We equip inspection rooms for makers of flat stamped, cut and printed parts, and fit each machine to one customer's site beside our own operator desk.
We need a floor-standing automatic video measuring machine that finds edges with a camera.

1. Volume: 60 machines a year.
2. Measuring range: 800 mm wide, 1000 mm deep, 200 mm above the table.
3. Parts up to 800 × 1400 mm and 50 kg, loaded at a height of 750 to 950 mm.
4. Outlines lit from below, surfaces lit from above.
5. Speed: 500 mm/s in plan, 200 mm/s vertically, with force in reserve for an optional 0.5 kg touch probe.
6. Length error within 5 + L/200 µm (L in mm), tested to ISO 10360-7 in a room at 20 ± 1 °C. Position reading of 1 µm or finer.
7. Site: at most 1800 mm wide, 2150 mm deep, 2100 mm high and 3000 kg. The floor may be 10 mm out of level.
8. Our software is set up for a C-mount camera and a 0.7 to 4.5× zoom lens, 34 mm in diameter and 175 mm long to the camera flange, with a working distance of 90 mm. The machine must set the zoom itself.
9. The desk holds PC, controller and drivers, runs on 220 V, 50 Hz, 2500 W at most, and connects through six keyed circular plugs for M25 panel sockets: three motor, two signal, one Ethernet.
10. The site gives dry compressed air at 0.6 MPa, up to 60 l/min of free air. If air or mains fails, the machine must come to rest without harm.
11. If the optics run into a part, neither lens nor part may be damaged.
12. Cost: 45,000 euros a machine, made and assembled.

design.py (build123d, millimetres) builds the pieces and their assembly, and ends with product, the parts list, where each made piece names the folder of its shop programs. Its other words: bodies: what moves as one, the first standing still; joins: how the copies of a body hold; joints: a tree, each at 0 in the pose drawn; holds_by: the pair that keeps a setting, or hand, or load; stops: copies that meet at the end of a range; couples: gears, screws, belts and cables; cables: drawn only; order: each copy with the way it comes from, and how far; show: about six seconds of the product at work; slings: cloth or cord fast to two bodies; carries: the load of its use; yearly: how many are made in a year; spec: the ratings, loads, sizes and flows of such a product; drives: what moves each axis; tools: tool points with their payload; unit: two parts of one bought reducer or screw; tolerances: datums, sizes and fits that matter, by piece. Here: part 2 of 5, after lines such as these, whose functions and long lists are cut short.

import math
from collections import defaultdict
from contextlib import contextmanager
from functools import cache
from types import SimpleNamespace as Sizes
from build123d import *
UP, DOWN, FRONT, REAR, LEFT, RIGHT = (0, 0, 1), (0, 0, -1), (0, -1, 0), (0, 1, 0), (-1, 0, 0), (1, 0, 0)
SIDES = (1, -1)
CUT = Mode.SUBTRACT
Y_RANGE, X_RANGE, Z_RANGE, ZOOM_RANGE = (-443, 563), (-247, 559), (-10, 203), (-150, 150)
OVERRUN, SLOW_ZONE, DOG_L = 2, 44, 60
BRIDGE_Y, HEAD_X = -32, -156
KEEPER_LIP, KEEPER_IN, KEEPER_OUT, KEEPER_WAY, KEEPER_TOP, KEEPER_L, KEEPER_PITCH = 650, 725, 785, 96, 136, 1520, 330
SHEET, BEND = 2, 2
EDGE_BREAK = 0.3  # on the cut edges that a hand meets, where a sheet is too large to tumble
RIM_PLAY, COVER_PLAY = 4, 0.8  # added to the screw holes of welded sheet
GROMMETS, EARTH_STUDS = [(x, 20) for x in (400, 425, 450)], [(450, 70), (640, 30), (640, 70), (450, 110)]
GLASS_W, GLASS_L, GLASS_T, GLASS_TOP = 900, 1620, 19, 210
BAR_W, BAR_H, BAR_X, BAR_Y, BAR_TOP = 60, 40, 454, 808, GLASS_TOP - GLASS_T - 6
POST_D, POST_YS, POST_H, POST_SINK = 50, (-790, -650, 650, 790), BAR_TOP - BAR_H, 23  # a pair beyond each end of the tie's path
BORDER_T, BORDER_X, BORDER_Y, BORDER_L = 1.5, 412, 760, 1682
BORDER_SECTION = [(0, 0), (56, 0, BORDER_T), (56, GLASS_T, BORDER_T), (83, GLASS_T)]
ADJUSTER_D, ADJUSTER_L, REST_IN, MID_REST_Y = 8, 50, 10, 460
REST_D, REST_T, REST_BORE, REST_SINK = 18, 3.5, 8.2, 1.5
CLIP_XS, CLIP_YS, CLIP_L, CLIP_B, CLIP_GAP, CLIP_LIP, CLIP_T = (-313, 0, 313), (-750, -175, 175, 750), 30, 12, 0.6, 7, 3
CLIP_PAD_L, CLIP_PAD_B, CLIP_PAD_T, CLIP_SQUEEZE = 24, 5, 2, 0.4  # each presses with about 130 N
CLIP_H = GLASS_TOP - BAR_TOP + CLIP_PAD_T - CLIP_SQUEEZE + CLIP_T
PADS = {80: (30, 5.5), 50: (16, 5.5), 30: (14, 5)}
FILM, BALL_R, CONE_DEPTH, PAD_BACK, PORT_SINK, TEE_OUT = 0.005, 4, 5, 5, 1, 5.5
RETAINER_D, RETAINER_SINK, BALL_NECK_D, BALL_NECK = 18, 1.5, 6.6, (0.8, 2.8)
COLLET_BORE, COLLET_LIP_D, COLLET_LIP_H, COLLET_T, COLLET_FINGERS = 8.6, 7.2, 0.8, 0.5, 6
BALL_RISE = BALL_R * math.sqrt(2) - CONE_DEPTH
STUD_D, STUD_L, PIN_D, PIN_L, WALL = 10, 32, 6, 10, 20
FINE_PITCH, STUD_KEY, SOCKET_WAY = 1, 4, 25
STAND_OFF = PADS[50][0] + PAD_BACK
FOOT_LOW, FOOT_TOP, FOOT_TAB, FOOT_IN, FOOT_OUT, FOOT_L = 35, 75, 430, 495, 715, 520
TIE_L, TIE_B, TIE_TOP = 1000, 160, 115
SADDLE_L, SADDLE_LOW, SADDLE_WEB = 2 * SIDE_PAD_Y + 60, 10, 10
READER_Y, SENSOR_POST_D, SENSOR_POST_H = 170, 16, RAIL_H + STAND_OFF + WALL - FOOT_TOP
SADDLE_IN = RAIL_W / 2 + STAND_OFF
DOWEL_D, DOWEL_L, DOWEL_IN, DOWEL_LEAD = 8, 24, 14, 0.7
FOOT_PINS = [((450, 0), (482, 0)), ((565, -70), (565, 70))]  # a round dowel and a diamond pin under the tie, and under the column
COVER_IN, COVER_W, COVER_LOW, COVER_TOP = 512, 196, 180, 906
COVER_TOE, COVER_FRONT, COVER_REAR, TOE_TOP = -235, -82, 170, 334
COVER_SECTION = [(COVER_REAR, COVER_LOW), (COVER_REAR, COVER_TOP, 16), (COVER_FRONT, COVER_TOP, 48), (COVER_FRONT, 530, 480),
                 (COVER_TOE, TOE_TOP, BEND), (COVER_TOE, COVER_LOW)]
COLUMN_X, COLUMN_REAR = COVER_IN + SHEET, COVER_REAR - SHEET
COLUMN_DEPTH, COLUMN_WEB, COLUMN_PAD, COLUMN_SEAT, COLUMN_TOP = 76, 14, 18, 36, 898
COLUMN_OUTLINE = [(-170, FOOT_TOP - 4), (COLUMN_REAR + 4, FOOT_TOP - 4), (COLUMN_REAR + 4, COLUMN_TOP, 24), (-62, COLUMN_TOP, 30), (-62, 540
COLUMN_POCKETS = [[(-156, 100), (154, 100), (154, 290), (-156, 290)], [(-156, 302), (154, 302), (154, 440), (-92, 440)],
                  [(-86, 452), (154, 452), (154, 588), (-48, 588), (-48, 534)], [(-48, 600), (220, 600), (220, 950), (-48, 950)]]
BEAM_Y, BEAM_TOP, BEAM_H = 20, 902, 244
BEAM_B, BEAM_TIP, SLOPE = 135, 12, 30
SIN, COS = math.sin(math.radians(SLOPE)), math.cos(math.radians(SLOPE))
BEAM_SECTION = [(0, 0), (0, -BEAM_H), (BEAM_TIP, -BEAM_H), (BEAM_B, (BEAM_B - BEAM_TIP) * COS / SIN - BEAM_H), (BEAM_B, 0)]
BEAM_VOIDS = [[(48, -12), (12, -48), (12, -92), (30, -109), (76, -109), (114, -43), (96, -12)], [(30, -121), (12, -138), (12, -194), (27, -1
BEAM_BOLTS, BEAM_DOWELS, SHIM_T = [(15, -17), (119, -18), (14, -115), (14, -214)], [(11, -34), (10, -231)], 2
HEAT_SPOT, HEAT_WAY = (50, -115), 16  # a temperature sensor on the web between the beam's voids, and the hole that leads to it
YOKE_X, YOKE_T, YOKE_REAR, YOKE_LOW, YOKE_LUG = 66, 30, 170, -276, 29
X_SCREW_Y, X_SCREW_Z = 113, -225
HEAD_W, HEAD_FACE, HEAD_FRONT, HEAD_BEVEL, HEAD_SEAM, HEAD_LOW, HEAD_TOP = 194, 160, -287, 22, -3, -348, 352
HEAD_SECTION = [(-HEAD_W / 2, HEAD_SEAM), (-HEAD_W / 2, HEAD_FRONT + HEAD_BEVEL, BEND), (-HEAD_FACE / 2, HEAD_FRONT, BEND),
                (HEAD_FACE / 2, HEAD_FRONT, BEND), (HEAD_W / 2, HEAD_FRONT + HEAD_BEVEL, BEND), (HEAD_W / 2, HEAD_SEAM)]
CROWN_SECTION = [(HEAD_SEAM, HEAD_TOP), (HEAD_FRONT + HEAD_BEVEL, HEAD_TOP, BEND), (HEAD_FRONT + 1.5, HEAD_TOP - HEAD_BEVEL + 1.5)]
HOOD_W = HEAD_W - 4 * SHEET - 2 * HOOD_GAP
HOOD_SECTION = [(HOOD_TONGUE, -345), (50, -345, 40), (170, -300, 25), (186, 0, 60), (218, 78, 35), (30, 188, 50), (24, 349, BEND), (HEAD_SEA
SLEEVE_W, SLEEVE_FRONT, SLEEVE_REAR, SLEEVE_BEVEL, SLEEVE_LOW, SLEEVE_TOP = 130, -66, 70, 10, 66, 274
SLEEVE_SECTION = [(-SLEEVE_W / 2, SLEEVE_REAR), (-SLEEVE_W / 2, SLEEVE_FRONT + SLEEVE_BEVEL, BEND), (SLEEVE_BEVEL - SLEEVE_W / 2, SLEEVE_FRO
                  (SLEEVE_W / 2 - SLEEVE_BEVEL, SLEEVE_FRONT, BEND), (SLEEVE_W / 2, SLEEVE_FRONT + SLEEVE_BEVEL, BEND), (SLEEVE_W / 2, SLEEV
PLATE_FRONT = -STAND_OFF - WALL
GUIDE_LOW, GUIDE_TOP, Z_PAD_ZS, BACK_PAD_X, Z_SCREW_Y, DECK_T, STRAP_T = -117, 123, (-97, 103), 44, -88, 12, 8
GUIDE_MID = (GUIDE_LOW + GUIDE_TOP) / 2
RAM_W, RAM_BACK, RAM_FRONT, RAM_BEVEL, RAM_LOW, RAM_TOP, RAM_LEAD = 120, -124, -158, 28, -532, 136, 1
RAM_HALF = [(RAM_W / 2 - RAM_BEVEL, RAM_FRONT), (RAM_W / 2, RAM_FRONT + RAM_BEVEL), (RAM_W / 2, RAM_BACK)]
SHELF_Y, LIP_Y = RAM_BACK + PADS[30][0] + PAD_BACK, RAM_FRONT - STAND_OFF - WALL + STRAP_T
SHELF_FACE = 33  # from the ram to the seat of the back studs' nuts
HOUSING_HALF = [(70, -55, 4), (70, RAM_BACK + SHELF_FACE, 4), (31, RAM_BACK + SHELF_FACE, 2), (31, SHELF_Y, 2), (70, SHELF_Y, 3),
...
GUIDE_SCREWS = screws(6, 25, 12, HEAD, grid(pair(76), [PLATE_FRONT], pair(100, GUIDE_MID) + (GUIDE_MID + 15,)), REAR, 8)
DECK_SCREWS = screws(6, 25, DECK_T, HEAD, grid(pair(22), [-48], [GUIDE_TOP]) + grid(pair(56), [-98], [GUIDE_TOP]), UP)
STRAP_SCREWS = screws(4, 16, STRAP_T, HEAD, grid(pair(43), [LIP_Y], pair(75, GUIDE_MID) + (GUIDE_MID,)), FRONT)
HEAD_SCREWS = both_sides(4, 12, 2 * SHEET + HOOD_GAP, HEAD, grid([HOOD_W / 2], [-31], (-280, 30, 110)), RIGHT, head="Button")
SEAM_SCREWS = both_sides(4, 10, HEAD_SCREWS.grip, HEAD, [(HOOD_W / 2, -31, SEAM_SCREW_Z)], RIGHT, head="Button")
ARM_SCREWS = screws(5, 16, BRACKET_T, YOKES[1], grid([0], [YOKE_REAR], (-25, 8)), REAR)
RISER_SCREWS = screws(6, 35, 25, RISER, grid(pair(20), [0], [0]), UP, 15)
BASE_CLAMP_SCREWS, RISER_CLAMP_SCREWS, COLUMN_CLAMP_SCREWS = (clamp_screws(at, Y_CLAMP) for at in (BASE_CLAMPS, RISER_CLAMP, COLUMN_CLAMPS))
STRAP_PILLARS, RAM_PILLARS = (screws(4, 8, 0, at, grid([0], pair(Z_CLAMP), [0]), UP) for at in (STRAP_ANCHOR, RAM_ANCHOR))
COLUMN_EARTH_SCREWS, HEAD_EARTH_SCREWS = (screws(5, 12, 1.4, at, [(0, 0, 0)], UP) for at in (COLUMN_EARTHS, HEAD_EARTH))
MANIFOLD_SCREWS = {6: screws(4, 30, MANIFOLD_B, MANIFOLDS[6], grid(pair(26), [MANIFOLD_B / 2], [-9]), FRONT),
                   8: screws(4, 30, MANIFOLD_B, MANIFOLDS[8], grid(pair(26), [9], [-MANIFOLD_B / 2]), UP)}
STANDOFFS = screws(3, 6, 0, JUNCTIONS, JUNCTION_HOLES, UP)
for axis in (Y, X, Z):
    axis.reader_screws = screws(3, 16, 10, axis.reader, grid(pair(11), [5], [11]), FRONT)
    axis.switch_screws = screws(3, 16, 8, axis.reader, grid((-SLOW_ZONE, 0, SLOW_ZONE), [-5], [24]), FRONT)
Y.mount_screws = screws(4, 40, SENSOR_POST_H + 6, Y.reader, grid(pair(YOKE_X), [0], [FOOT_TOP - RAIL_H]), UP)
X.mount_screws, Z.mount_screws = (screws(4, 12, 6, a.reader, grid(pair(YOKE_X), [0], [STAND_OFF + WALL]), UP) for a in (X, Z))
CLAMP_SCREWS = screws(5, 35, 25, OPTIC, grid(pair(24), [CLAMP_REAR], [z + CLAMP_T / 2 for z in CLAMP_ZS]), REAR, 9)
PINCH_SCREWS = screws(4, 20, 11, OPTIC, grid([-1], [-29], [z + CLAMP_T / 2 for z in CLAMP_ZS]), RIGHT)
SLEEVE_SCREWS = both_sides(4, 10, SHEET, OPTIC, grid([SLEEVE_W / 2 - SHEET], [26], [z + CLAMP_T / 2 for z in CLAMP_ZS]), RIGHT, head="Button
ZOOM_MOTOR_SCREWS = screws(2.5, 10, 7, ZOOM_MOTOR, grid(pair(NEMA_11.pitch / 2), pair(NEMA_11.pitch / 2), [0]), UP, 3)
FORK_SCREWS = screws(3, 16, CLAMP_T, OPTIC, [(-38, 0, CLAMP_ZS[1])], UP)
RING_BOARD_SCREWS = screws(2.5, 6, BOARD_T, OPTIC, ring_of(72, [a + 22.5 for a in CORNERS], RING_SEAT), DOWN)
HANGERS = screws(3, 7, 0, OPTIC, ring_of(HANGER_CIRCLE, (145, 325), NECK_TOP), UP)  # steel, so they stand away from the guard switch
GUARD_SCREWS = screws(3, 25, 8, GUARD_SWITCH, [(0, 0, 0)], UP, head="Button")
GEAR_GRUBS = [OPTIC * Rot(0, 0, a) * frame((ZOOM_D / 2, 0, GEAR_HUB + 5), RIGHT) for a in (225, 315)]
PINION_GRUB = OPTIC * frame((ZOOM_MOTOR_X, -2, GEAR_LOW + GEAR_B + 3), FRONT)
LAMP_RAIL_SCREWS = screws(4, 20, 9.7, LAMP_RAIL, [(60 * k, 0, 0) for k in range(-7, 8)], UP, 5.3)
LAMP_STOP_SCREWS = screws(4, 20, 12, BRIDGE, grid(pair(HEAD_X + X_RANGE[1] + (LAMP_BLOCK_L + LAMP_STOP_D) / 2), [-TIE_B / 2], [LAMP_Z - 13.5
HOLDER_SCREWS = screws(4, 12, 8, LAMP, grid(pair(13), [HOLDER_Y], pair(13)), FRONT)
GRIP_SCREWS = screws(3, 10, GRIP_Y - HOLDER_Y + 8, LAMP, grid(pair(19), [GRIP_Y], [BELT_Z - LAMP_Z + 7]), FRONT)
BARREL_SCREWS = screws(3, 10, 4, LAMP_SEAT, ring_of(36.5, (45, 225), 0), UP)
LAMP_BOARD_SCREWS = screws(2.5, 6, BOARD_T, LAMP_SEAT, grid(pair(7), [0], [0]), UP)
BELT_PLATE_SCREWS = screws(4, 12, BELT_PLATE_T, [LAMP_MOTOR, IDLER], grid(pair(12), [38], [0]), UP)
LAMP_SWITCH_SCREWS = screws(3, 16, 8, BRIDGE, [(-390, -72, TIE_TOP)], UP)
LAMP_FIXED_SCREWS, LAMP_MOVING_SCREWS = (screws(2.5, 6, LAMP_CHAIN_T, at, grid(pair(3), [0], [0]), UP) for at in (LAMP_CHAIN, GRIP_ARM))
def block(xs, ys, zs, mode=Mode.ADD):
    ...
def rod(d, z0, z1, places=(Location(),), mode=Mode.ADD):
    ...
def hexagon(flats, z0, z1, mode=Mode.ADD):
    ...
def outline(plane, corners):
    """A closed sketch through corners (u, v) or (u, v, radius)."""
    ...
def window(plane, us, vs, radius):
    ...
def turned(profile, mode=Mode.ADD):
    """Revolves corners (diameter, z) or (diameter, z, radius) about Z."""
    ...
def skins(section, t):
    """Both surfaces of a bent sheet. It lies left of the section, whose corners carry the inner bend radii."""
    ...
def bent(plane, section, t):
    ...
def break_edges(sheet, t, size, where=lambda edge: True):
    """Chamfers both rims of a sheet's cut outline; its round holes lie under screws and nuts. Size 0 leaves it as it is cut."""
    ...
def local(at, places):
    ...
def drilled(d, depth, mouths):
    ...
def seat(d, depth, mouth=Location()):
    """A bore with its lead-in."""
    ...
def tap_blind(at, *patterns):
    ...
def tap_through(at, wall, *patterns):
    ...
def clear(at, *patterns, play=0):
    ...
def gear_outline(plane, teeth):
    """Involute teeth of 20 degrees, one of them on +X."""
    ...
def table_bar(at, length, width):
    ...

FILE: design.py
def make_table_side_bar():
    return table_bar(TABLE * Pos(BAR_X, 0, BAR_TOP), BAR_W, 2 * BAR_Y + BAR_W)


def make_table_cross_bar():
    return table_bar(TABLE * Pos(0, BAR_Y, BAR_TOP), 2 * BAR_X - BAR_W, BAR_W)


def make_table_post():
    with BuildPart() as post:
        rod(POST_D, 0, POST_H)
        chamfer(post.edges().filter_by(GeomType.CIRCLE), 1)
        ends = [frame((0, 0, 0), DOWN), Pos(0, 0, POST_H)]
        tap_blind(Location(), screws(POST_SCREWS.d, POST_SCREWS.length, POST_SCREWS.grip, ends, [(0, 0, 0)], UP))
        rod(12, *pair(POST_D), [frame((0, 0, POST_H / 2), RIGHT)], CUT)  # for a tommy bar
    return post.part


def border_holes(at):
    rod(METRIC[ADJUSTER_D][1], 0, BORDER_T, local(at, RESTS), CUT)
    clear(at, CLIP_SCREWS)


def make_side_border(edge_break=EDGE_BREAK):
    with BuildPart() as strip:
        extrude(bent(Plane.XZ, BORDER_SECTION, BORDER_T), BORDER_L / 2, both=True)
        border_holes(TABLE * Pos(BORDER_X, 0, BAR_TOP))
        break_edges(strip.part, BORDER_T, edge_break)
    return strip.part


def make_end_border():
    with BuildPart() as strip:
        block(pair(BORDER_X - 0.5), (0, BORDER_L / 2 - BORDER_Y), (0, BORDER_T))
        border_holes(TABLE * Pos(0, BORDER_Y, BAR_TOP))
    return strip.part


def make_glass_rest():
    """Sits on the tip of a levelling screw, which is turned and locked from below with the glass in place."""
    with BuildPart() as rest:
        rod(REST_D, -REST_T, 0)
        rod(REST_BORE, -REST_T, REST_SINK - REST_T, mode=CUT)
    return rest.part


def make_glass_clip():
    with BuildPart() as clip:
        block((CLIP_GAP, CLIP_B), pair(CLIP_L / 2), (BORDER_T, CLIP_H))
        block((-CLIP_LIP, CLIP_B), pair(CLIP_L / 2), (CLIP_H - CLIP_T, CLIP_H))
        clear(CLIPS[0], CLIP_SCREWS)
    return clip.part


def make_clip_pad():
    with BuildPart() as pad:
        block((0, CLIP_PAD_B), pair(CLIP_PAD_L / 2), (-CLIP_PAD_T, 0))
    return pad.part


def make_table_glass():
    with BuildPart() as glass:
        block(pair(GLASS_W / 2), pair(GLASS_L / 2), (-GLASS_T, 0))
        chamfer(glass.edges(), 1)
    return glass.part


# ---------------------------------------------------------------- Air bearings

def pad_port(d, x=None):
    return frame((d / 2 - PORT_SINK, 0, PADS[d][1]), RIGHT, x)


def air_pad(d):
    """The way lies at z = 0. Air goes in at a spot-faced port and comes out all over the lapped carbon face."""
    t = PADS[d][0]
    with BuildPart() as pad:
        turned([(0, FILM), (d, FILM), (d, t - 2), (d - 4, t), (2 * CONE_DEPTH, t), (0, t - CONE_DEPTH)])
        rod(RETAINER_D, t - RETAINER_SINK, t, mode=CUT)
        rod(7.5, 0, PORT_SINK, [pad_port(d)], CUT)
        rod(5, -6, 0, [pad_port(d)], CUT)
    return pad.part


def make_pad_retainer():
    """A split ring in the pad's back. Its fingers run in along the floor and stand up round the ball, spread to snap over it, and let the pad tilt."""
    low, floor, rim, back = BALL_RISE + BALL_NECK[0], COLLET_T - RETAINER_SINK, RETAINER_D - 2, COLLET_BORE + 2 * COLLET_T
    top = low + COLLET_LIP_H
    with BuildPart() as cap:
        turned([(COLLET_BORE, -RETAINER_SINK), (RETAINER_D, -RETAINER_SINK), (RETAINER_D, 0), (rim, 0), (rim, floor), (back, floor), (back, top),
                (COLLET_LIP_D + COLLET_LIP_H, top), (COLLET_LIP_D, low + COLLET_LIP_H / 2), (COLLET_LIP_D, low), (COLLET_BORE, low)])
        with BuildSketch(Plane.XY.offset(-RETAINER_SINK)):
            with PolarLocations(0, COLLET_FINGERS // 2, angular_range=180):
                Rectangle(rim - 1, 1)
        extrude(amount=RETAINER_SINK + top, mode=CUT)
        block((-RETAINER_D, 0), pair(0.5), (-RETAINER_SINK, top), CUT)
    return cap.part


def make_air_pad_80():
    return air_pad(80)


def make_air_pad_50():
    return air_pad(50)


def make_air_pad_30():
    return air_pad(30)


def ball_neck():
    low, high = BALL_NECK
    turned([(BALL_NECK_D, low), (STUD_D, low), (STUD_D, high), (BALL_NECK_D, high)], CUT)


def make_ball_stud():
    with BuildPart() as stud:
        Sphere(BALL_R)
        turned([(0, 0), (2 * BALL_R, 0), (2 * BALL_R, BALL_NECK[1]), (STUD_D, BALL_NECK[1] + 1), (STUD_D, STUD_L - 0.7), (STUD_D - 1.4, STUD_L), (0, STUD_L)])
        ball_neck()
        drilled(STUD_KEY, STUD_KEY + 2, [Pos(0, 0, STUD_L)])
        hexagon(STUD_KEY + 0.1, STUD_L - STUD_KEY, STUD_L, CUT)
    return stud.part


def make_ball_pin():
    shoulder, shank = PAD_BACK - BALL_RISE, PIN_D + 0.02
    with BuildPart() as pin:
        Sphere(BALL_R)
        turned([(0, 0), (2 * BALL_R, 0), (2 * BALL_R, shoulder), (shank, shoulder), (shank, shoulder + PIN_L - 1), (shank - 0.8, shoulder + PIN_L), (0, shoulder + PIN_L)])
        ball_neck()
    return pin.part


def banjo(bore_from):
    height = TEE_OUT + PORT_SINK
    with BuildPart() as fitting:
        rod(5, -4, 0)
        rod(6.5, 0, height)
        rod(7, *pair(7), [frame((0, 0, height), REAR)])
        rod(4.2, bore_from, 7, [frame((0, 0, height), REAR)], CUT)
        rod(2.5, -4, height, mode=CUT)
    return fitting.part


def make_air_tee():
    return banjo(-7)


def make_air_elbow():
    return banjo(-3)


def push_in_fitting(tube, thread):
    with BuildPart() as fitting:
        turned([(2.5, 1 - thread), (thread, 1 - thread), (thread, 0), (9.8, 0), (9.8, 14.5), (tube + 2, 14.5), (tube + 2, 15.5), (9, 15.5), (9, 16.7), (tube + 0.2, 16.7), (tube + 0.2, 4), (2.5, 4)])
        hexagon(10, 0, 4)
        rod(2.5, -4, 4, mode=CUT)
    return fitting.part


def make_tube_fitting_4():
    return push_in_fitting(4, 5)


def make_tube_fitting_6():
    return push_in_fitting(6, 8)


def outlets(count):
    return [Pos((k - (count - 1) / 2) * PORT_PITCH, 0, MANIFOLD_B / 2) for k in range(count)]


def manifold_ends(count):
    return [frame((s * (count + 1) * PORT_PITCH / 2, 0, 0), (s, 0, 0)) for s in SIDES]


def manifold(count, ys, zs):
    half = (count + 1) * PORT_PITCH / 2
    with BuildPart() as bar:
        block(pair(half), ys, zs)
        rod(6.75, -2 * half, 0, manifold_ends(count)[:1], CUT)
        rod(8, -10, 0, manifold_ends(count), CUT)
        rod(5 - METRIC[5][0], -MANIFOLD_B / 2, 0, outlets(count), CUT)
        rod(5, -6, 0, outlets(count), CUT)
        clear(MANIFOLDS[count], MANIFOLD_SCREWS[count])
    return bar.part


def make_bridge_manifold():
    return manifold(6, pair(MANIFOLD_B / 2), (-15, MANIFOLD_B / 2))


def make_head_manifold():
    return manifold(8, (-MANIFOLD_B / 2, 15), pair(MANIFOLD_B / 2))


def make_air_unit():
    """Filter regulator with gauge, pressure switch, check valve and three outlets, on its wall plate."""
    middle = Pos(0, 28, 0)
    with BuildPart() as unit:
        extrude(window(Plane.XZ, pair(44), (-20, 34), 4), -3)
        block(pair(22), (3, 50), pair(20))
        rod(38, -100, -20, [middle])
        fillet(unit.edges().group_by(Axis.Z)[0], 12)
        rod(30, 20, 62, [middle])
        rod(36, 50, 64, [frame((0, 0, 0), REAR)])
        rod(14, 22, 44, [middle * frame((0, 0, 0), LEFT)])
        block((22, 130), (26, 50), pair(12))
        rod(11, 12, 24, [Pos(x - AIR_UNIT.position.X, 38, 0) for x, _ in GROMMETS])
        clear(AIR_UNIT, AIR_SCREWS)
    return unit.part


def make_air_receiver():
    """Behind the check valve, it keeps the pads afloat for nearly 2 s after the supply fails; the axes stop in 0.2 s."""
    middle = frame((0, 38, 0), RIGHT)
    with BuildPart() as tank:
        rod(68, *pair(115), [middle])
        fillet(tank.edges().filter_by(GeomType.CIRCLE), 20)
        rod(12, -130, 0, [middle])
        block(pair(50), (0, 12), pair(12))
        extrude(window(Plane.XZ, pair(60), (-20, 56), 4), -3)
        clear(AIR_RECEIVER, RECEIVER_SCREWS)
    return tank.part


# ---------------------------------------------------------------- Bridge

def dowel_places(at):
    return local(at, [foot * Pos(x, y, FOOT_TOP) for foot in FEET for pins in FOOT_PINS for x, y in pins])


def make_foot_plate():
    half = [(FOOT_TAB, TIE_B / 2, 6), (FOOT_IN, TIE_B / 2, 12), (FOOT_IN, FOOT_L / 2, 5), (FOOT_OUT - 50, FOOT_L / 2, 20), (FOOT_OUT, FOOT_L / 2 - 70, 20)]
    with BuildPart() as foot:
        extrude(outline(Plane.XY.offset(FOOT_LOW), half + [(x, -y, r) for x, y, r in reversed(half)]), FOOT_TOP - FOOT_LOW)
        extrude(window(Plane.XY.offset(FOOT_TOP), (605, 695), pair(115), 12), -25, mode=CUT)
        rod(STUD_D, FOOT_LOW, FOOT_TOP, local(BRIDGE, LIFT_PADS[:2]), CUT)
        rod(32, FOOT_LOW + WALL, FOOT_TOP, local(BRIDGE, LIFT_PADS[:2]), CUT)
        rod(STUD_D, 0, KEEPER_WAY, local(BRIDGE, HOLD_PADS[:2]), CUT)
        rod(32, STAND_OFF + WALL, KEEPER_WAY, local(BRIDGE, HOLD_PADS[:2]), CUT)
        tap_blind(BRIDGE, TIE_SCREWS, COLUMN_SCREWS, RISER_SCREWS)
        drilled(DOWEL_D - 0.2, DOWEL_IN + 2, dowel_places(BRIDGE))
        rod(DOWEL_D, -DOWEL_IN, 0, dowel_places(BRIDGE), CUT)
    return foot.part


def make_saddle():
    with BuildPart() as saddle:
        block(pair(SADDLE_IN + WALL), pair(SADDLE_L / 2), (SADDLE_LOW, FOOT_TOP))
        block(pair(SADDLE_IN), pair(SADDLE_L / 2), (0, FOOT_TOP - SADDLE_WEB), CUT)
        extrude(window(Plane(BRIDGE.inverse() * Y.reader), pair(SLOW_ZONE + 11), (-19, 25), 6.5), FOOT_TOP, mode=CUT)
        tap_through(BRIDGE, SADDLE_WEB, Y.mount_screws)
        rod(STUD_D, 0, STAND_OFF + WALL, local(BRIDGE, SIDE_PADS), CUT)
        tap_blind(BRIDGE, SADDLE_SCREWS)
    return saddle.part


def make_lower_tie():
    with BuildPart() as tie:
        block(pair(TIE_L / 2), pair(TIE_B / 2), (FOOT_TOP, TIE_TOP))
        for xs in ((-410, -260), (-245, -95), (215, 410)):
            extrude(window(Plane.XY.offset(FOOT_TOP), xs, pair(58), 12), 22, mode=CUT)
        clear(BRIDGE, TIE_SCREWS, SADDLE_SCREWS, Y.bracket_screws)
        tap_blind(BRIDGE, LAMP_RAIL_SCREWS, LAMP_STOP_SCREWS, BELT_PLATE_SCREWS, LAMP_SWITCH_SCREWS, LAMP_FIXED_SCREWS, MANIFOLD_SCREWS[6], STANDOFFS)
        rod(DOWEL_D, 0, TIE_TOP - FOOT_TOP, dowel_places(BRIDGE), CUT)
    return tie.part


def column_pocket(corners):
    with BuildPart() as core:
        extrude(outline(Plane.YZ.offset(COLUMN_DEPTH), [(*c, 12) for c in corners]), COLUMN_WEB - COLUMN_DEPTH, taper=2)
        fillet(core.edges().group_by(Axis.X)[0], 5)
    return core.part


@cache
def column_casting(stock):
    """The right column as cast, with stock on its back and on the pad for beam and drive."""
    with BuildPart() as casting:
        extrude(outline(Plane.YZ.offset(-stock), COLUMN_OUTLINE), COLUMN_DEPTH + stock, taper=1.5)
        for corners in COLUMN_POCKETS:
            add(column_pocket(corners), mode=CUT)
        extrude(window(Plane.YZ.offset(COLUMN_WEB), (6, COLUMN_REAR + 3), (623, COLUMN_TOP - 1), 24), COLUMN_PAD - COLUMN_WEB + stock, taper=45)
    return casting.part


def column_seat():
    """Milled for the heads of the foot screws."""
    return window(Plane.YZ.offset(COLUMN_DEPTH), pair(121, BRIDGE_Y), (FOOT_TOP + COLUMN_SCREWS.grip, FOOT_TOP + 48), 10.5)


@cache
def make_right_column():
    y, z = BEAM_Y + X_SCREW_Y, BEAM_TOP + X_SCREW_Z
    with BuildPart() as column:
        add(column_casting(0))
        block((0, COLUMN_DEPTH), (COVER_TOE, COLUMN_REAR), (FOOT_TOP, COVER_TOP), Mode.INTERSECT)
        rod(X.cap + 0.2, 0, COLUMN_PAD, [frame((0, y, z), RIGHT)], CUT)  # locates the X drive, which goes in from behind
        block((0, COLUMN_PAD), (y, COVER_REAR), pair(X.cap / 2 + 0.1, z), CUT)
        extrude(column_seat(), -COLUMN_SEAT, mode=CUT)
        clear(COLUMNS[0], COLUMN_SCREWS, BEAM_SCREWS)
        tap_through(COLUMNS[0], COLUMN_PAD, X.housing_screws, CHEEK_SCREWS, BUFFER_STUDS, COLUMN_EARTH_SCREWS)
        tap_blind(COLUMNS[0], COVER_SCREWS, TRAY_SCREWS, COLUMN_CLAMP_SCREWS)
        rod(DOWEL_D, 0, 40, dowel_places(COLUMNS[0]) + local(COLUMNS[0], BEAM_PINS), CUT)
    return column.part


def mirrored(part):
    with BuildPart() as other:
        mirror(part, Plane.YZ)
    return other.part


def make_left_column():
    with BuildPart() as column:
        add(mirrored(make_right_column()))
        rod(HEAT_WAY, 0, SHIM_T + COLUMN_PAD, local(COLUMNS[1], [BEAM_SENSOR]), CUT)
    return column.part


def beam_profile():
    return outline(Plane.YZ, BEAM_SECTION) - [outline(Plane.YZ, [(*c, 5) for c in void]) for void in BEAM_VOIDS]


def make_beam():
    with BuildPart() as beam:
        extrude(beam_profile(), COLUMN_X, dir=RIGHT)
        extrude(beam_profile(), COLUMN_X - SHIM_T, dir=LEFT)
        tap_blind(BEAM, BEAM_SCREWS)
        drilled(DOWEL_D - 0.2, DOWEL_IN + 0.5, local(BEAM, BEAM_PINS))
        rod(DOWEL_D, -DOWEL_IN, 0, local(BEAM, BEAM_PINS), CUT)
    return beam.part


def make_beam_shim():
    """Ground to the gap that is measured between beam and left column, so that the screws don't rack the bridge."""
    with BuildPart() as shim:
        extrude(outline(Plane.YZ, BEAM_SECTION), SHIM_T)
        for spots, d in ((BEAM_BOLTS, METRIC[BEAM_SCREWS.d][1]), (BEAM_DOWELS, DOWEL_D + 1), ([HEAT_SPOT], HEAT_WAY)):
            rod(d, 0, SHIM_T, [frame((0, y, z), RIGHT) for y, z in spots], CUT)
    return shim.part


def edge_trim(plane, us, vs, radius):
    """A rubber channel round an opening in the sheet that lies under the plane."""
    def ring(grow):
        return window(plane.offset(TRIM_T), (us[0] - grow, us[1] + grow), (vs[0] - grow, vs[1] + grow), radius + grow)

    with BuildPart() as trim:
        extrude(ring(TRIM_B), -SHEET - 2 * TRIM_T)
        extrude(Pos(-plane.z_dir * TRIM_T) * ring(2 * TRIM_B), -SHEET, mode=CUT)
        extrude(ring(0), -SHEET - 2 * TRIM_T)
        extrude(ring(-TRIM_T), -SHEET - 2 * TRIM_T, mode=CUT)
    return trim.part


def cable_slot():
    return Plane.XZ.offset(-COLUMN_REAR), (-10, 120), pair(8, BEAM_TOP + TRAY_Z + CHAIN_H / 2), 6


def make_slot_trim():
    with BuildPart() as trim:
        add(edge_trim(*cable_slot()))
        split(bisect_by=Plane.YZ.offset(32))
    return trim.part


def column_band(edge_break):
    with BuildPart() as band:
        extrude(bent(Plane.YZ, COVER_SECTION, SHEET), COVER_W - 2 * SHEET)
        break_edges(band.part, SHEET, edge_break)
        clear(COLUMNS[0], COVER_SCREWS, TRAY_SCREWS, play=COVER_PLAY)
    return band.part


def make_right_column_band(edge_break=EDGE_BREAK):
    """The cable slot is open to the edge, so that the cover slides off with the cables in place"""
    with BuildPart() as band:
        add(column_band(edge_break))
        extrude(window(*cable_slot()), -SHEET, mode=CUT)
    return band.part


def make_left_column_band(edge_break=EDGE_BREAK):
    return mirrored(column_band(edge_break))


def make_outer_cheek(edge_break=EDGE_BREAK):
    with BuildPart() as cheek:
        extrude(outline(Plane.YZ, skins(COVER_SECTION, SHEET)[0]), SHEET / 2, both=True)
        break_edges(cheek.part, SHEET, edge_break)
    return cheek.part


def make_inner_cheek(edge_break=EDGE_BREAK):
    gap = [(-1, 10), (-1, -BEAM_H - 1), (BEAM_TIP + 1, -BEAM_H - 1), (BEAM_B + 1, BEAM_SECTION[3][1] - 1), (BEAM_B + 1, 10)]
    at_beam = Plane((0, BEAM_Y, BEAM_TOP), x_dir=REAR, z_dir=RIGHT)
    with BuildPart() as cheek:
        add(make_outer_cheek(edge_break=0))
        extrude(outline(at_beam, gap), SHEET, both=True, mode=CUT)
        extrude(window(at_beam, (X_SCREW_Y - X.cap / 2, 200), pair(X.cap / 2, X_SCREW_Z), X.cap / 2 - 1), SHEET, both=True, mode=CUT)
        break_edges(cheek.part, SHEET, edge_break)
        rod(X.buffer[0] + 4, *pair(2 * SHEET), local(COLUMNS[0], X_BUFFERS), CUT)
        clear(COLUMNS[0] * Pos(-SHEET / 2, 0, 0), CHEEK_SCREWS)
    return cheek.part


# ---------------------------------------------------------------- Ball screw drives

def drive_housing(a):
    _, _, outside, width = a.fixed
    motor_face = frame((0, 0, -a.housing_l), DOWN)
    with BuildPart() as housing:
        block(pair(a.width / 2), pair(a.height / 2), (-a.housing_l, 0))
        seat(outside, 2 * width)
        rod(outside - 5, -a.housing_l, 0, mode=CUT)
        seat(a.pilot, 4, motor_face)
        rod(a.coupling + 2, -20, 0, [motor_face], CUT)
        extrude(window(Plane.XZ, pair(a.coupling / 2 + 3), (8 - a.housing_l, -2 * width - 4), 6.5), a.height, both=True, mode=CUT)  # for lock nut and coupling
        tap_blind(a.at, a.cap_screws, a.motor_screws)
        clear(a.at, a.housing_screws)
    return housing.part


def bearing_cap(a):
    """Only the spigot bears, so the screws clamp the outer rings whatever the depth of the seat."""
    spigot = a.fixed[2] - 0.4
    with BuildPart() as cap:
        turned([(a.fixed[2] - 5, 0), (spigot, 0), (spigot, CAP_GAP), (a.cap, CAP_GAP), (a.cap, CAP_T - 0.5), (a.cap - 1, CAP_T),
                (a.d + 2, CAP_T), (a.d + 2, 1), (a.fixed[2] - 5, 1)])
        clear(a.at, a.cap_screws)
    return cap.part


def end_block(a):
    with BuildPart() as support:
        block(pair(a.end_block[0]), a.end_block[1:], (0, a.end_t))
        seat(a.floating[2], a.end_t - END_WALL, Pos(0, 0, a.end_t))
        Hole(a.d / 2 + 1)
        clear(a.end_at, a.end_screws)
    return support.part


def nut_bracket(a):
    with BuildPart() as bracket:
        block(pair(a.bracket[0]), a.bracket[1:], (LINK_L, LINK_L + a.bracket_l))
        rod(a.d + 4, LINK_L, LINK_L + a.bracket_l, mode=CUT)
        if a is X:  # a sole from yoke to yoke
            block(pair(X.bracket[0]), (X_NUT_H - X_SOLE_T, X_NUT_H), pair(YOKE_X + YOKE_T / 2, X.nut_at.position.X - HEAD_X))
        tap_blind(a.nut_at, a.link_studs)
        (clear if a is X else tap_blind)(a.nut_at, a.bracket_screws)
    return bracket.part


def link_necks():
    return (LINK_HEAD, LINK_HEAD + LINK_NECK_L), (LINK_L - LINK_COLLAR - LINK_NECK_L, LINK_L - LINK_COLLAR)


def flexure_link(a):
    """Four of them carry a ball nut. They pass its thrust and torque, but give sideways, so that the screw can't steer the air bearings."""
    (flats, neck), d, tip = a.link, a.nut_bolt, LINK_L + LINK_STUD
    core = d - 1.5 * METRIC[d][0]
    with BuildPart() as link:
        hexagon(flats, 0, LINK_L)
        turned([(0, LINK_L), (core, LINK_L), (core, LINK_L + LINK_RELIEF), (d, LINK_L + LINK_RELIEF), (d, tip - 0.6), (d - 1.2, tip), (0, tip)])
        for low, high in link_necks():
            turned([(neck, low, LINK_FILLET), (2 * flats, low), (2 * flats, high), (neck, high, LINK_FILLET)], CUT)
        tap_blind(Location(), screws(d, a.nut_screws.length, a.rim_t, Location(), [(0, 0, 0)], DOWN))
    return link.part


def make_flexure_link_m5():
    return flexure_link(Z)


def make_flexure_link_m6():
    return flexure_link(Y)


def make_buffer(a):
    with BuildPart() as ring:
        rod(a.buffer[0], 0, a.buffer[1])
        Hole(a.d / 2 + 1)
    return ring.part


def make_x_buffer():
    """Meets the yoke; an unbraked head at full speed squeezes it 5.4 mm."""
    with BuildPart() as buffer:
        rod(X.buffer[0], 0, X.buffer[1])
        rod(BUFFER_STUDS.d, -BUFFER_STUDS.length, 0)
    return buffer.part

def screw_boot(length):
    """Keeps hands off the X screw, and its grease off the beam and the work. The guide rings inside are left off"""
    step = (length - 2 * BOOT_CUFF) / (2 * BOOT_FOLDS)
    crest = [(BOOT_D if k % 2 else X.d + 6, BOOT_CUFF + k * step) for k in range(2 * BOOT_FOLDS + 1)]
    ends = [(X.d + 4, 0), (X.d + 16, 0), (X.d + 16, 2), (X.d + 6, 2)]
    with BuildPart() as boot:
        turned(ends + crest + [(d, length - z) for d, z in reversed(ends)] + [(d - 2, z) for d, z in reversed(crest)])
    return boot.part


def make_right_screw_boot():
    return screw_boot(X.gap + X_RANGE[1])


def make_left_screw_boot():
    return screw_boot(X.gap - X_RANGE[0])


def make_ball_screw(a):
    journal, tail, low = a.fixed[1], a.floating[1], -a.journal - a.end_l
    clip = a.thread_l + a.floating[3]
    with BuildPart() as screw:
        turned([(0, low), (a.end - 1, low), (a.end, low + 0.5), (a.end, -a.journal), (journal, -a.journal), (journal, 0), (a.d, 0), (a.d, a.thread_l - 1),
                (a.d - 2, a.thread_l), (tail, a.thread_l), (tail, clip), (a.groove[0], clip), (a.groove[0], clip + a.groove[1] + 0.1),
                (tail, clip + a.groove[1] + 0.1), (tail, clip + 3.5), (tail - 1, clip + 4), (0, clip + 4)])
    return screw.part


def make_ball_nut(a):
    with BuildPart() as nut:
        rod(a.rim, -a.rim_t, 0)
        block(pair(a.rim), pair(a.flats / 2), (-a.rim_t, 0), Mode.INTERSECT)
        rod(a.nut - 0.03, 0, a.nut_l - a.rim_t)
        chamfer(nut.edges().group_by(Axis.Z)[-1], 0.8)
        Hole(a.d / 2 + 0.2)
        clear(a.nut_at, a.nut_screws)
    return nut.part


def race(bearing):
    return bearing[1] + 0.32 * (bearing[2] - bearing[1])


def make_inner_ring(bearing):
    with BuildPart() as ring:
        rod(race(bearing), 0, bearing[3])
        Hole(bearing[1] / 2)
    return ring.part


def make_outer_ring(bearing):
    with BuildPart() as ring:
        rod(bearing[2], 0, bearing[3])
        Hole(race(bearing) / 2 + 0.05)
        rod(bearing[2] - 6, *pair(0.3), [Pos(0, 0, z) for z in (0, bearing[3])], CUT)  # the shields lie below the ring's faces
    return ring.part


def make_lock_nut(a):
    outside = race(a.fixed) - 0.5
    with BuildPart() as nut:
        rod(outside, -5, 0)
        hexagon({20: 30, 15: 22, 12: 19}[a.fixed[1]], -12, -5)
        Hole(a.fixed[1] / 2)
    return nut.part


def make_circlip(a):
    d, t = a.groove
    with BuildPart() as clip:
        rod(d + 4, 0, t)
        rod(3.6, 0, t, [Pos(x, d / 2 + 1.6, 0) for x in pair(2.4)])
        rod(1.6, 0, t, [Pos(x, d / 2 + 1.8, 0) for x in pair(2.4)], CUT)
        Hole(d / 2)
        block(pair(0.7), (0, d), (0, t), CUT)
    return clip.part


def make_coupling(a):
    """Two clamping hubs and a disc pack; z = 0 lies between the shafts."""
    with BuildPart() as hubs:
        rod(a.coupling - 8, *pair(4))
        for s, bore in ((1, a.end), (-1, a.shaft)):
            rod(a.coupling, 3 * s, a.end_l * s)
            rod(bore, 0, a.end_l * s, mode=CUT)
            block((0, a.coupling), pair(0.5), (3 * s, a.end_l * s), CUT)
        rod(a.coupling, *pair(0.5))
        clear(a.coupling_at, a.coupling_screws)
        tap_through(a.coupling_at, 18, a.coupling_screws)
    return hubs.part


def make_servo_stator(a):
    with BuildPart() as motor:
        extrude(window(Plane.XY, pair(a.flange / 2), pair(a.flange / 2), 3), 22 - a.motor_l)
        with Locations(*[Rot(0, 0, c) * Pos(a.bolt_circle / 2 + 4, 0, -6) for c in CORNERS]):
            Box(20, 40, a.motor_l, align=(Align.CENTER, Align.CENTER, Align.MAX), mode=CUT)
        rod(a.flange - 6, -a.motor_l, 22 - a.motor_l)  # encoder
        chamfer(motor.edges().group_by(Axis.Z)[0], 2)
        rod(a.pilot - 0.03, 0, 3)
        block(pair(11), (0, a.flange / 2 + 12), pair(11, 36 - a.motor_l))  # one keyed socket for power, brake and feedback
        rod(a.shaft + 0.1, -30, 3, mode=CUT)
        clear(a.motor_at, a.motor_screws)
    return motor.part


def make_servo_rotor(a):
    with BuildPart() as shaft:
        rod(a.shaft, -29.9, a.shaft_l)
        chamfer(shaft.edges().group_by(Axis.Z)[-1], 0.5)
    return shaft.part


def make_y_drive_housing():
    return drive_housing(Y)


def make_y_bearing_cap():
    return bearing_cap(Y)


def make_y_end_block():
    return end_block(Y)


def make_y_nut_bracket():
    return nut_bracket(Y)


def make_x_drive_housing():
    return drive_housing(X)


def make_x_bearing_cap():
    return bearing_cap(X)


def make_x_end_block():
    return end_block(X)


def make_x_nut_bracket():
    return nut_bracket(X)


def make_z_drive_housing():
    return drive_housing(Z)


def make_z_bearing_cap():
    return bearing_cap(Z)


def make_z_end_block():
    return end_block(Z)


def make_z_nut_bracket():
    return nut_bracket(Z)


# ---------------------------------------------------------------- Scales and switches

def reader_slots():
    """The read head slides 1 mm each way, and is set on a feeler gauge."""
    with BuildSketch(Plane.XZ) as slots:
        with Locations(*[(m.position.X, m.position.Z) for m in local(X.reader, X.reader_screws.mouths)]):
            SlotCenterToCenter(2, METRIC[3][1], rotation=90)
    return slots.sketch


def make_sensor_mount():
    top = STAND_OFF + WALL
    with BuildPart() as mount:
        extrude(window(Plane.XY.offset(top), pair(YOKE_X + 7), pair(12), 4), 6)
        block(pair(SLOW_ZONE + 5), pair(5), (5, top))
        extrude(reader_slots(), 5, both=True, mode=CUT)
        clear(X.reader, X.mount_screws)
        tap_through(X.reader, 10, X.switch_screws)
    return mount.part


def make_sensor_post():
    with BuildPart() as post:
        rod(SENSOR_POST_D, 0, SENSOR_POST_H)
        Hole(METRIC[Y.mount_screws.d][1] / 2)
    return post.part


def make_read_head():
    with BuildPart() as head:
        block(pair(18), (5, 19), (1.1, 17))
        chamfer(head.edges().filter_by(Axis.Y).group_by(Axis.Z)[-1], 2)
        tap_through(X.reader, X.reader_screws.depth, X.reader_screws)
    return head.part


def make_proximity_switch():
    """Its screw stands on the origin; its coil lies at the end of +y."""
    with BuildPart() as switch:
        extrude(window(Plane.XY, pair(6), (-6, 21), 1), 8)
        Hole(METRIC[3][1] / 2)
    return switch.part


def make_lamp_home_switch():
    """The same case with its coil facing down, onto the steel carriage that passes 2 mm below."""
    return make_proximity_switch()


def make_switch_dog():
    with BuildPart() as dog:
        extrude(window(Plane.XY, pair(DOG_L / 2), pair(4), 1), 1.5)
    return dog.part


def make_temperature_sensor():
    with BuildPart() as sensor:
        block(pair(5), pair(4), (0, 4))
    return sensor.part


def make_scale_tape(a):
    with BuildPart() as tape:
        block((a.range[0] - 25, a.range[1] + 25), pair(4), (0, 0.3))
    return tape.part


# ---------------------------------------------------------------- Carriage and Z unit

def make_carriage_plate():
    with BuildPart() as plate:
        block(pair(HOOD_W / 2), (PLATE_FRONT, -STAND_OFF), (YOKE_LOW - YOKE_LUG, GUIDE_TOP))
        for zs in ((-225, -125), (-70, 60)):
            extrude(window(Plane.XZ, pair(35), zs, 12), -PLATE_FRONT, mode=CUT)
        rod(PIN_D, 0, -PLATE_FRONT, local(HEAD, FRONT_PADS[:2]), CUT)
        rod(STUD_D, 0, -PLATE_FRONT, local(HEAD, FRONT_PADS[2:]), CUT)  # these two bring the four pads into one plane, and square Z to Y
        rod(SOCKET_WAY, 0, -RAM_BACK, local(HEAD, BACK_PADS), CUT)
        clear(HEAD, GUIDE_SCREWS)
        tap_through(HEAD, WALL, YOKE_SCREWS)
        tap_blind(HEAD, Z.end_screws, MANIFOLD_SCREWS[8], HEAD_SCREWS, HEAD_EARTH_SCREWS)
    return plate.part


def beside_slope(gap, y=None, z=None):
    """The point at y or z on the line that runs a gap off the beam's slope."""
    if z is None:
        return y, ((y - BEAM_TIP) * COS - gap) / SIN - BEAM_H
    return BEAM_TIP + (gap + (z + BEAM_H) * SIN) / COS, z


def make_yoke():
    top, lug = STAND_OFF + WALL, WALL - STAND_OFF
    inside = [(-STAND_OFF, STAND_OFF), (YOKE_REAR - 24, STAND_OFF, 10), (*beside_slope(STAND_OFF, y=YOKE_REAR - 24), 20),
              (*beside_slope(STAND_OFF, z=YOKE_LOW + 22), 10), (-STAND_OFF, YOKE_LOW + 22)]
    outside = [(-STAND_OFF, YOKE_LOW - YOKE_LUG), (lug, YOKE_LOW - YOKE_LUG, 3), (lug, YOKE_LOW, 8), (*beside_slope(top, z=YOKE_LOW), 20),
               (*beside_slope(top, y=YOKE_REAR), 30), (YOKE_REAR, top, 20), (lug, top, 8), (lug, top + YOKE_LUG, 3), (-STAND_OFF, top + YOKE_LUG)]
    with BuildPart() as yoke:
        extrude(outline(Plane.YZ, inside + outside), YOKE_T / 2, both=True)
        rod(STUD_D, 0, top, local(YOKES[1], [TOP_PADS[1], SLOPE_PADS[1]]), CUT)
        clear(YOKES[1], YOKE_SCREWS)
        tap_blind(YOKES[1], X.bracket_screws, X.mount_screws, ARM_SCREWS)
    return yoke.part


def make_z_housing():
    with BuildPart() as housing:
        extrude(outline(Plane.XY.offset(GUIDE_LOW), whole(HOUSING_HALF)), GUIDE_TOP - GUIDE_LOW)
        rod(STUD_D, 0, SHELF_FACE, local(HEAD, BACK_PADS), CUT)
        rod(SOCKET_WAY, SHELF_FACE + 10, -RAM_BACK, local(HEAD, BACK_PADS), CUT)  # to the studs and their nuts
        rod(STUD_D, 0, LIP_FACE, local(HEAD, BEVEL_PADS), CUT)
        tap_blind(HEAD, GUIDE_SCREWS, DECK_SCREWS, STRAP_SCREWS)
    return housing.part


def make_z_deck():
    at = HEAD * Pos(0, Z_SCREW_Y, GUIDE_TOP)
    with BuildPart() as deck:
        extrude(window(Plane.XY, pair(63), (-30, PLATE_FRONT - Z_SCREW_Y), 4), DECK_T)
        Hole(Z.cap / 2 + 0.1)
        block(pair(Z.cap / 2 + 0.1), (-30, 0), (0, DECK_T), CUT)
        clear(at, DECK_SCREWS)
        tap_through(at, DECK_T, Z.housing_screws)
    return deck.part


def make_z_strap():
    at = HEAD * Pos(0, LIP_Y, GUIDE_MID)
    with BuildPart() as strap:
        extrude(window(Plane.XZ, (-50, 76), pair(85), 5), STRAP_T)
        extrude(window(Plane.XZ, pair(22), pair(SLOW_ZONE + 11), 6.5), STRAP_T, mode=CUT)
        clear(at, STRAP_SCREWS)
        tap_through(at, STRAP_T, Z.mount_screws, STANDOFFS, STRAP_PILLARS)
    return strap.part


def make_ram():
    with BuildPart() as ram:
        extrude(outline(Plane.XY.offset(RAM_LOW), whole(RAM_HALF)), RAM_TOP - RAM_LOW)
        chamfer(ram.edges().group_by(Axis.Z)[-1].sort_by(Axis.Y)[-1], RAM_LEAD)
        clear(HEAD, Z.bracket_screws, CLAMP_SCREWS)
        tap_blind(HEAD, RAM_PILLARS)
    return ram.part


# ---------------------------------------------------------------- Head covers

def make_head_cover(edge_break=EDGE_BREAK):
    brow = HEAD_TOP - HEAD_BEVEL
    with BuildPart() as cover:
        extrude(bent(Plane.XY.offset(HEAD_LOW), HEAD_SECTION, SHEET), HEAD_TOP - HEAD_LOW)
        break_edges(cover.part, SHEET, edge_break)
        block(pair(HEAD_FACE / 2), pair(2 * SHEET, HEAD_FRONT), (brow, HEAD_TOP), CUT)
        for s in SIDES:  # the bevels' upper edges rise from the brow to the crown
            run = Vector(s * (HEAD_W - HEAD_FACE) / 2, HEAD_BEVEL, 0)
            facet = Plane((s * HEAD_FACE / 2, HEAD_FRONT, brow), x_dir=run, z_dir=run.cross(Vector(UP)))
            extrude(outline(facet, [(-3, 0), (2, 0), (run.length - 2, HEAD_BEVEL), (-3, HEAD_BEVEL)]), 3 * SHEET, both=True, mode=CUT)
        clear(HEAD, HEAD_SCREWS, SEAM_SCREWS, play=COVER_PLAY)
    return cover.part


def make_head_crown():
    half = HEAD_W / 2 - SHEET
    bevel = Plane((0, HEAD_FRONT + HEAD_BEVEL, HEAD_TOP), x_dir=RIGHT, z_dir=(0, -1, 1))
    with BuildPart() as crown:
        extrude(bent(Plane.YZ, CROWN_SECTION, SHEET), half, both=True)
        for s in SIDES:
            block((s * (half - 2.5), s * half), (HEAD_FRONT, HEAD_FRONT + HEAD_BEVEL + 3), pair(HEAD_BEVEL * 2, HEAD_TOP), CUT)
            extrude(outline(bevel, [(s * (half - 2.5), -3), (s * (HEAD_FACE / 2 - 3.5), -31), (s * half, -31), (s * half, -3)]), 2 * SHEET, both=True, mode=CUT)
    return crown.part


def floor_plate(section, z, rear, gap, gap_front):
    """Fills the bottom of a bent cover, with a gap that is open to the rear."""
    edge = skins(section, SHEET)[1]
    with BuildPart() as floor:
        extrude(outline(Plane.XY.offset(z), [(edge[0][0], rear), *edge[1:-1], (edge[-1][0], rear)]), SHEET)
        extrude(window(Plane.XY.offset(z), pair(gap), (gap_front, rear + 20), 8), SHEET, mode=CUT)
    return floor.part


def make_head_floor():
    return floor_plate(HEAD_SECTION, HEAD_LOW, HEAD_SEAM, SLEEVE_W / 2 + 4, OPTIC_Y + SLEEVE_FRONT - 3)


def hood_window():
    """For the chain arm and the cables"""
    low, high = (Vector(0, *c[:2]) for c in HOOD_SECTION[2:4])
    return Plane(high, x_dir=LEFT, z_dir=Vector(LEFT).cross(high - low)), (-40, 80), (ARM_Z - 8, ARM_Z + 28), 4


def make_hood_band():
    with BuildPart() as band:
        extrude(bent(Plane.YZ, HOOD_SECTION, SHEET), HOOD_W / 2, both=True)
        extrude(window(*hood_window()), 2 * SHEET, both=True, mode=CUT)
    return band.part


def make_window_trim():
    return edge_trim(*hood_window())


def make_hood_cheek(edge_break=EDGE_BREAK):
    edge = skins(HOOD_SECTION, SHEET)[0]
    gap = [(PLATE_FRONT, 8), (BEAM_B + 7, 8, 4), (BEAM_B + 7, -BEAM_H - 10, 16), (PLATE_FRONT, -BEAM_H - 10)]
    with BuildPart() as cheek:
        extrude(outline(Plane.YZ, [(PLATE_FRONT, edge[0][1]), *edge[1:-1], (PLATE_FRONT, edge[-1][1]), *gap]), SHEET / 2, both=True)
        break_edges(cheek.part, SHEET, edge_break)
        clear(HEAD * Pos((HOOD_W + SHEET) / 2, 0, 0), HEAD_SCREWS, play=COVER_PLAY)
        rod(CLINCH_HOLE, *pair(HOOD_W), local(HEAD, SEAM_SCREWS.mouths[:1]), CUT)
    return cheek.part


def make_ram_sleeve():
    with BuildPart() as sleeve:
        extrude(bent(Plane.XY.offset(SLEEVE_LOW), SLEEVE_SECTION, SHEET), SLEEVE_TOP - SLEEVE_LOW)
        clear(OPTIC, SLEEVE_SCREWS)
    return sleeve.part


def make_sleeve_floor():
    return floor_plate(SLEEVE_SECTION, SLEEVE_LOW, SLEEVE_REAR, NECK_D / 2 + 1, -NECK_D / 2 - 1)


# ---------------------------------------------------------------- Optics

def lens_clamp(z, wing):
    """A slit collar for the lens, with wings out to the sleeve."""
    half = [(10, -35, 2), (10, -23, 3.5), (24, -23 if wing < 0 else -16, 2), (24, wing, 3.5), (SLEEVE_W / 2 - SHEET, wing, 2), (SLEEVE_W / 2 - SHEET, CLAMP_REAR, 2)]
    extrude(outline(Plane.XY.offset(z), whole(half)), CLAMP_T)
    seat(LENS_D, CLAMP_T, Pos(0, 0, z + CLAMP_T))
    block(pair(1), (-35, 0), (z, z + CLAMP_T), CUT)
    clear(OPTIC, PINCH_SCREWS)
    tap_through(OPTIC, 9, PINCH_SCREWS)
    tap_blind(OPTIC, CLAMP_SCREWS, SLEEVE_SCREWS)


def guard_slot():
    with BuildSketch(Plane(OPTIC.inverse() * GUARD_SWITCH)) as slot:
        SlotCenterToCenter(GUARD_SLOT, METRIC[GUARD_SCREWS.d][1], rotation=90)
    return slot.sketch


def make_lens_clamp():
    with BuildPart() as clamp:
        lens_clamp(CLAMP_ZS[0], 18)
        rod(METRIC[4][1], 0, HANGER_L, local(OPTIC, HANGERS.mouths), CUT)
        rod(METRIC[4][4], HANGER_L, 2 * HANGER_L, local(OPTIC, HANGERS.mouths), CUT)
        extrude(guard_slot(), -CLAMP_T, mode=CUT)
    return clamp.part


def make_zoom_plate():
    with BuildPart() as plate:
        lens_clamp(CLAMP_ZS[1], -16.5)
        rod(NEMA_11.pilot + 0.1, 0, CLAMP_T, local(OPTIC, [ZOOM_MOTOR]), CUT)
        rod(BUSH_D, -CLAMP_T, 0, local(OPTIC, [CABLE_BUSHES["ram"]]), CUT)
        clear(OPTIC, ZOOM_MOTOR_SCREWS, FORK_SCREWS)
    return plate.part


def make_zoom_lens_barrel():
    d, core = LENS_D - 0.02, ZOOM_CORE
    with BuildPart() as barrel:
        turned([(0, 3), (24, 3), (26, 0), (d - 1, 0), (d, 0.5), (d, ZOOM_LOW - 0.1), (core, ZOOM_LOW - 0.1), (core, ZOOM_TOP + 0.1), (d, ZOOM_TOP + 0.1),
                (d, LENS_L), (C_MOUNT, LENS_L), (C_MOUNT, LENS_L + 4), (18, LENS_L + 4), (18, LENS_L - 6), (0, LENS_L - 6)])
    return barrel.part


def make_zoom_lens_ring():
    with BuildPart() as ring:
        rod(ZOOM_D - 0.03, ZOOM_LOW, ZOOM_TOP)
        rod(ZOOM_CORE + 0.04, ZOOM_LOW, ZOOM_TOP, mode=CUT)
    return ring.part


def make_camera():
    with BuildPart() as camera:
        rod(28.5, 0, 12)
        extrude(window(Plane.XY.offset(12), pair(14.5), pair(14.5), 2), 42)
        block(pair(8), pair(7), (54, 66))  # RJ45 plug
        rod(C_MOUNT, 0, 6, mode=CUT)
        rod(16, 0, 17.5, mode=CUT)
    return camera.part


def make_zoom_gear():
    with BuildPart() as gear:
        extrude(gear_outline(Plane.XY.offset(GEAR_LOW), GEAR_TEETH), GEAR_B)
        rod(46, GEAR_HUB, GEAR_LOW)
        seat(ZOOM_D, 20, frame((0, 0, GEAR_HUB), DOWN))
        rod(3, -1, 6, local(OPTIC, GEAR_GRUBS), CUT)
    return gear.part


def make_zoom_pinion():
    with BuildPart() as pinion:
        extrude(gear_outline(Plane.XY, PINION_TEETH), GEAR_B)
        rod(12, GEAR_B, GEAR_B + 6)
        Hole(PINION_BORE / 2)
        rod(3, -1, 5, local(PINION, [PINION_GRUB]), CUT)
    return pinion.part


def make_encoder_disc():
    """The home track is open on one side of mid-zoom and shut on the other: the ring finds its edge from anywhere, and never meets the lens's ends.
    The 1200 lines outside it are left off"""
    with BuildPart() as disc:
        with BuildSketch():
            Circle(DISC_D / 2)
            Circle(ZOOM_D / 2 + 0.1, mode=CUT)
            with BuildLine(mode=Mode.PRIVATE) as track:
                CenterArc((0, 0), HOME_TRACK_D / 2, 180, HOME_ARC)
            SlotArc(track.edge(), 1, mode=CUT)
        extrude(amount=DISC_T)
    return disc.part


def make_optical_fork():
    with BuildPart() as fork:
        block((-43, -26), pair(6), pair(6, GEAR_HUB))
        block((-43, -33), pair(6), (GEAR_HUB, CLAMP_ZS[1]))
        block((-33.5, -26), pair(6), pair(1.5, GEAR_HUB - DISC_T / 2), CUT)
        tap_through(OPTIC, FORK_SCREWS.depth, FORK_SCREWS)
    return fork.part


def make_ring_light_housing():
    bore = RING_BOARD_D + 1
    with BuildPart() as housing:
        turned([(bore + 3, RING_LOW), (RING_D, RING_LOW), (RING_D, RING_TOP - 3), (RING_D - 6, RING_TOP), (NECK_D, RING_TOP), (NECK_D, NECK_TOP), (NECK_BORE + 1, NECK_TOP),
                (NECK_BORE, NECK_TOP - 0.5), (NECK_BORE, RING_SEAT), (bore, RING_SEAT), (bore, RING_LOW + 3), (bore + 3, RING_LOW + 3)])
        rod(16, RING_SEAT, RING_TOP, [Pos(0, RING_PLUG_Y, 0)], CUT)
        tap_blind(OPTIC, RING_BOARD_SCREWS, HANGERS)
    return housing.part


def make_shoulder_screw():
    with BuildPart() as screw:
        turned([(0, -7), (2.4, -7), (3, -6.7), (3, -1.5), (2.2, -1.5), (2.2, 0), (4, 0), (4, HANGER_L), (7, HANGER_L), (7, HANGER_L + 3), (0, HANGER_L + 3)])
        hexagon(2, HANGER_L + 1.5, HANGER_L + 3, CUT)
    return screw.part


def make_ring_light_board():
    with BuildPart() as board:
        rod(RING_BOARD_D, 0, BOARD_T)
        Hole(LENS_D / 2 + 0.5)
        clear(RING_BOARD, RING_BOARD_SCREWS)
    return board.part


def make_diffuser():
    with BuildPart() as ring:
        rod(RING_BOARD_D + 3.6, 0, 2)
        Hole(LENS_D / 2 + 0.5)
    return ring.part


def stepper_stator(nema):
    with BuildPart() as motor:
        block(pair(nema.side / 2), pair(nema.side / 2), (-nema.length, 0))
        chamfer(motor.edges().filter_by(Axis.Z), (nema.side - nema.pitch) / 3)
        rod(nema.pilot, 0, 2)
        rod(5.01, -28, 2, mode=CUT)
        rod(nema.screw, -nema.deep, 0, [Pos(*p) for p in grid(pair(nema.pitch / 2), pair(nema.pitch / 2), [0])], CUT)
    return motor.part


def make_zoom_stator():
    return stepper_stator(NEMA_11)


def make_lamp_stator():
    return stepper_stator(NEMA_17)


def make_stepper_rotor():
    with BuildPart() as shaft:
        rod(4.99, -27.9, 24)
        block(pair(3), (2, 3), (9, 24), CUT)
    return shaft.part


# ---------------------------------------------------------------- Contour lamp

def rail_section(play):
    w, n, h = 7.5 + play, 5.5 + play, 15
    return outline(Plane.YZ, whole([(w, -play), (w, 0.45 * h), (n, 0.58 * h), (n, 0.68 * h), (w, 0.8 * h), (w, 0.95 * h + play), (w - 0.05 * h, h + play)]))


def make_lamp_rail():
    with BuildPart() as rail:
        extrude(rail_section(0), LAMP_RAIL_L / 2, both=True)
        clear(LAMP_RAIL, LAMP_RAIL_SCREWS)
    return rail.part


def make_lamp_rail_carriage():
    with BuildPart() as carriage:
        block(pair(19.7), pair(17), (4.3, LAMP_BLOCK_H))
        block(pair(LAMP_BLOCK_L / 2), pair(16.5), (4.3, LAMP_BLOCK_H - 1.2))
        extrude(rail_section(0.05), 31, both=True, mode=CUT)
        tap_through(LAMP_RAIL * Pos(HEAD_X, 0, 0), 5, HOLDER_SCREWS)
    return carriage.part


def make_lamp_stop():
    with BuildPart() as stop:
        rod(LAMP_STOP_D, 0, LAMP_STOP_SCREWS.grip)
        Hole(LAMP_STOP_BORE / 2)
    return stop.part


def make_lamp_holder():
    with BuildPart() as holder:
        block(pair(24), (HOLDER_Y - 8, HOLDER_Y), (-18, GRIP_TOP))
        block(pair(24), (-24, HOLDER_Y), pair(SHELF_T / 2))
        block(pair(24), (GRIP_Y, HOLDER_Y), (20, GRIP_TOP), CUT)
        clear(LAMP, HOLDER_SCREWS, GRIP_SCREWS)
        tap_through(LAMP, SHELF_T, BARREL_SCREWS, LAMP_BOARD_SCREWS)
    return holder.part


def make_belt_grip():
    """Its arm reaches back over the belt and carries the moving end of the lamp's energy chain."""
    z, back, tip = BELT_Z - LAMP_Z, GRIP_Y + GRIP_T, LAMP_CHAIN_Y - LAMP_Y + LAMP_CHAIN_W / 2
    with BuildPart() as grip:
        block(pair(24), (GRIP_Y, back), (z - 6, GRIP_TOP))
        extrude(outline(Plane.XY.offset(GRIP_TOP), whole([(24, GRIP_Y), (24, back), (LAMP_CHAIN_END / 2, back, GRIP_ARM_R), (LAMP_CHAIN_END / 2, tip)])), -GRIP_T)
        block(pair(24), (GRIP_Y, GRIP_Y + BELT_OUT - BELT_IN), pair(BELT_W / 2 + 0.3, z), CUT)
        with BuildSketch(Plane.XY.offset(z)):  # gaps for the belt's teeth
            with Locations(*[(x, GRIP_Y) for x in GRIP_TEETH]):
                SlotOverall(2 * BELT_T, TOOTH_D, rotation=90)
        extrude(amount=12, both=True, mode=CUT)
        tap_through(LAMP, GRIP_T, GRIP_SCREWS, LAMP_MOVING_SCREWS)
    return grip.part


def make_lamp_barrel():
    with BuildPart() as barrel:
        turned([(23, 0), (43, 0), (43, 4), (BARREL_D, 4), (BARREL_D, BARREL_H), (CONDENSER_D + 0.1, BARREL_H), (CONDENSER_D + 0.1, BARREL_H - 5), (23, BARREL_H - 5)])
        rod(BUSH_D, -6, 0, local(LAMP_SEAT, [CABLE_BUSHES["lamp"]]), CUT)
        clear(LAMP_SEAT, BARREL_SCREWS)
    return barrel.part


def make_condenser():
    with BuildPart() as lens:
        with Locations((0, 0, 4.9 - 25.85)):
            Sphere(25.85)
        rod(CONDENSER_D, 0, 5, mode=Mode.INTERSECT)
    return lens.part


def make_lamp_board():
    with BuildPart() as board:
        rod(LAMP_BOARD_D, 0, BOARD_T)
        clear(LAMP_SEAT, LAMP_BOARD_SCREWS)
    return board.part
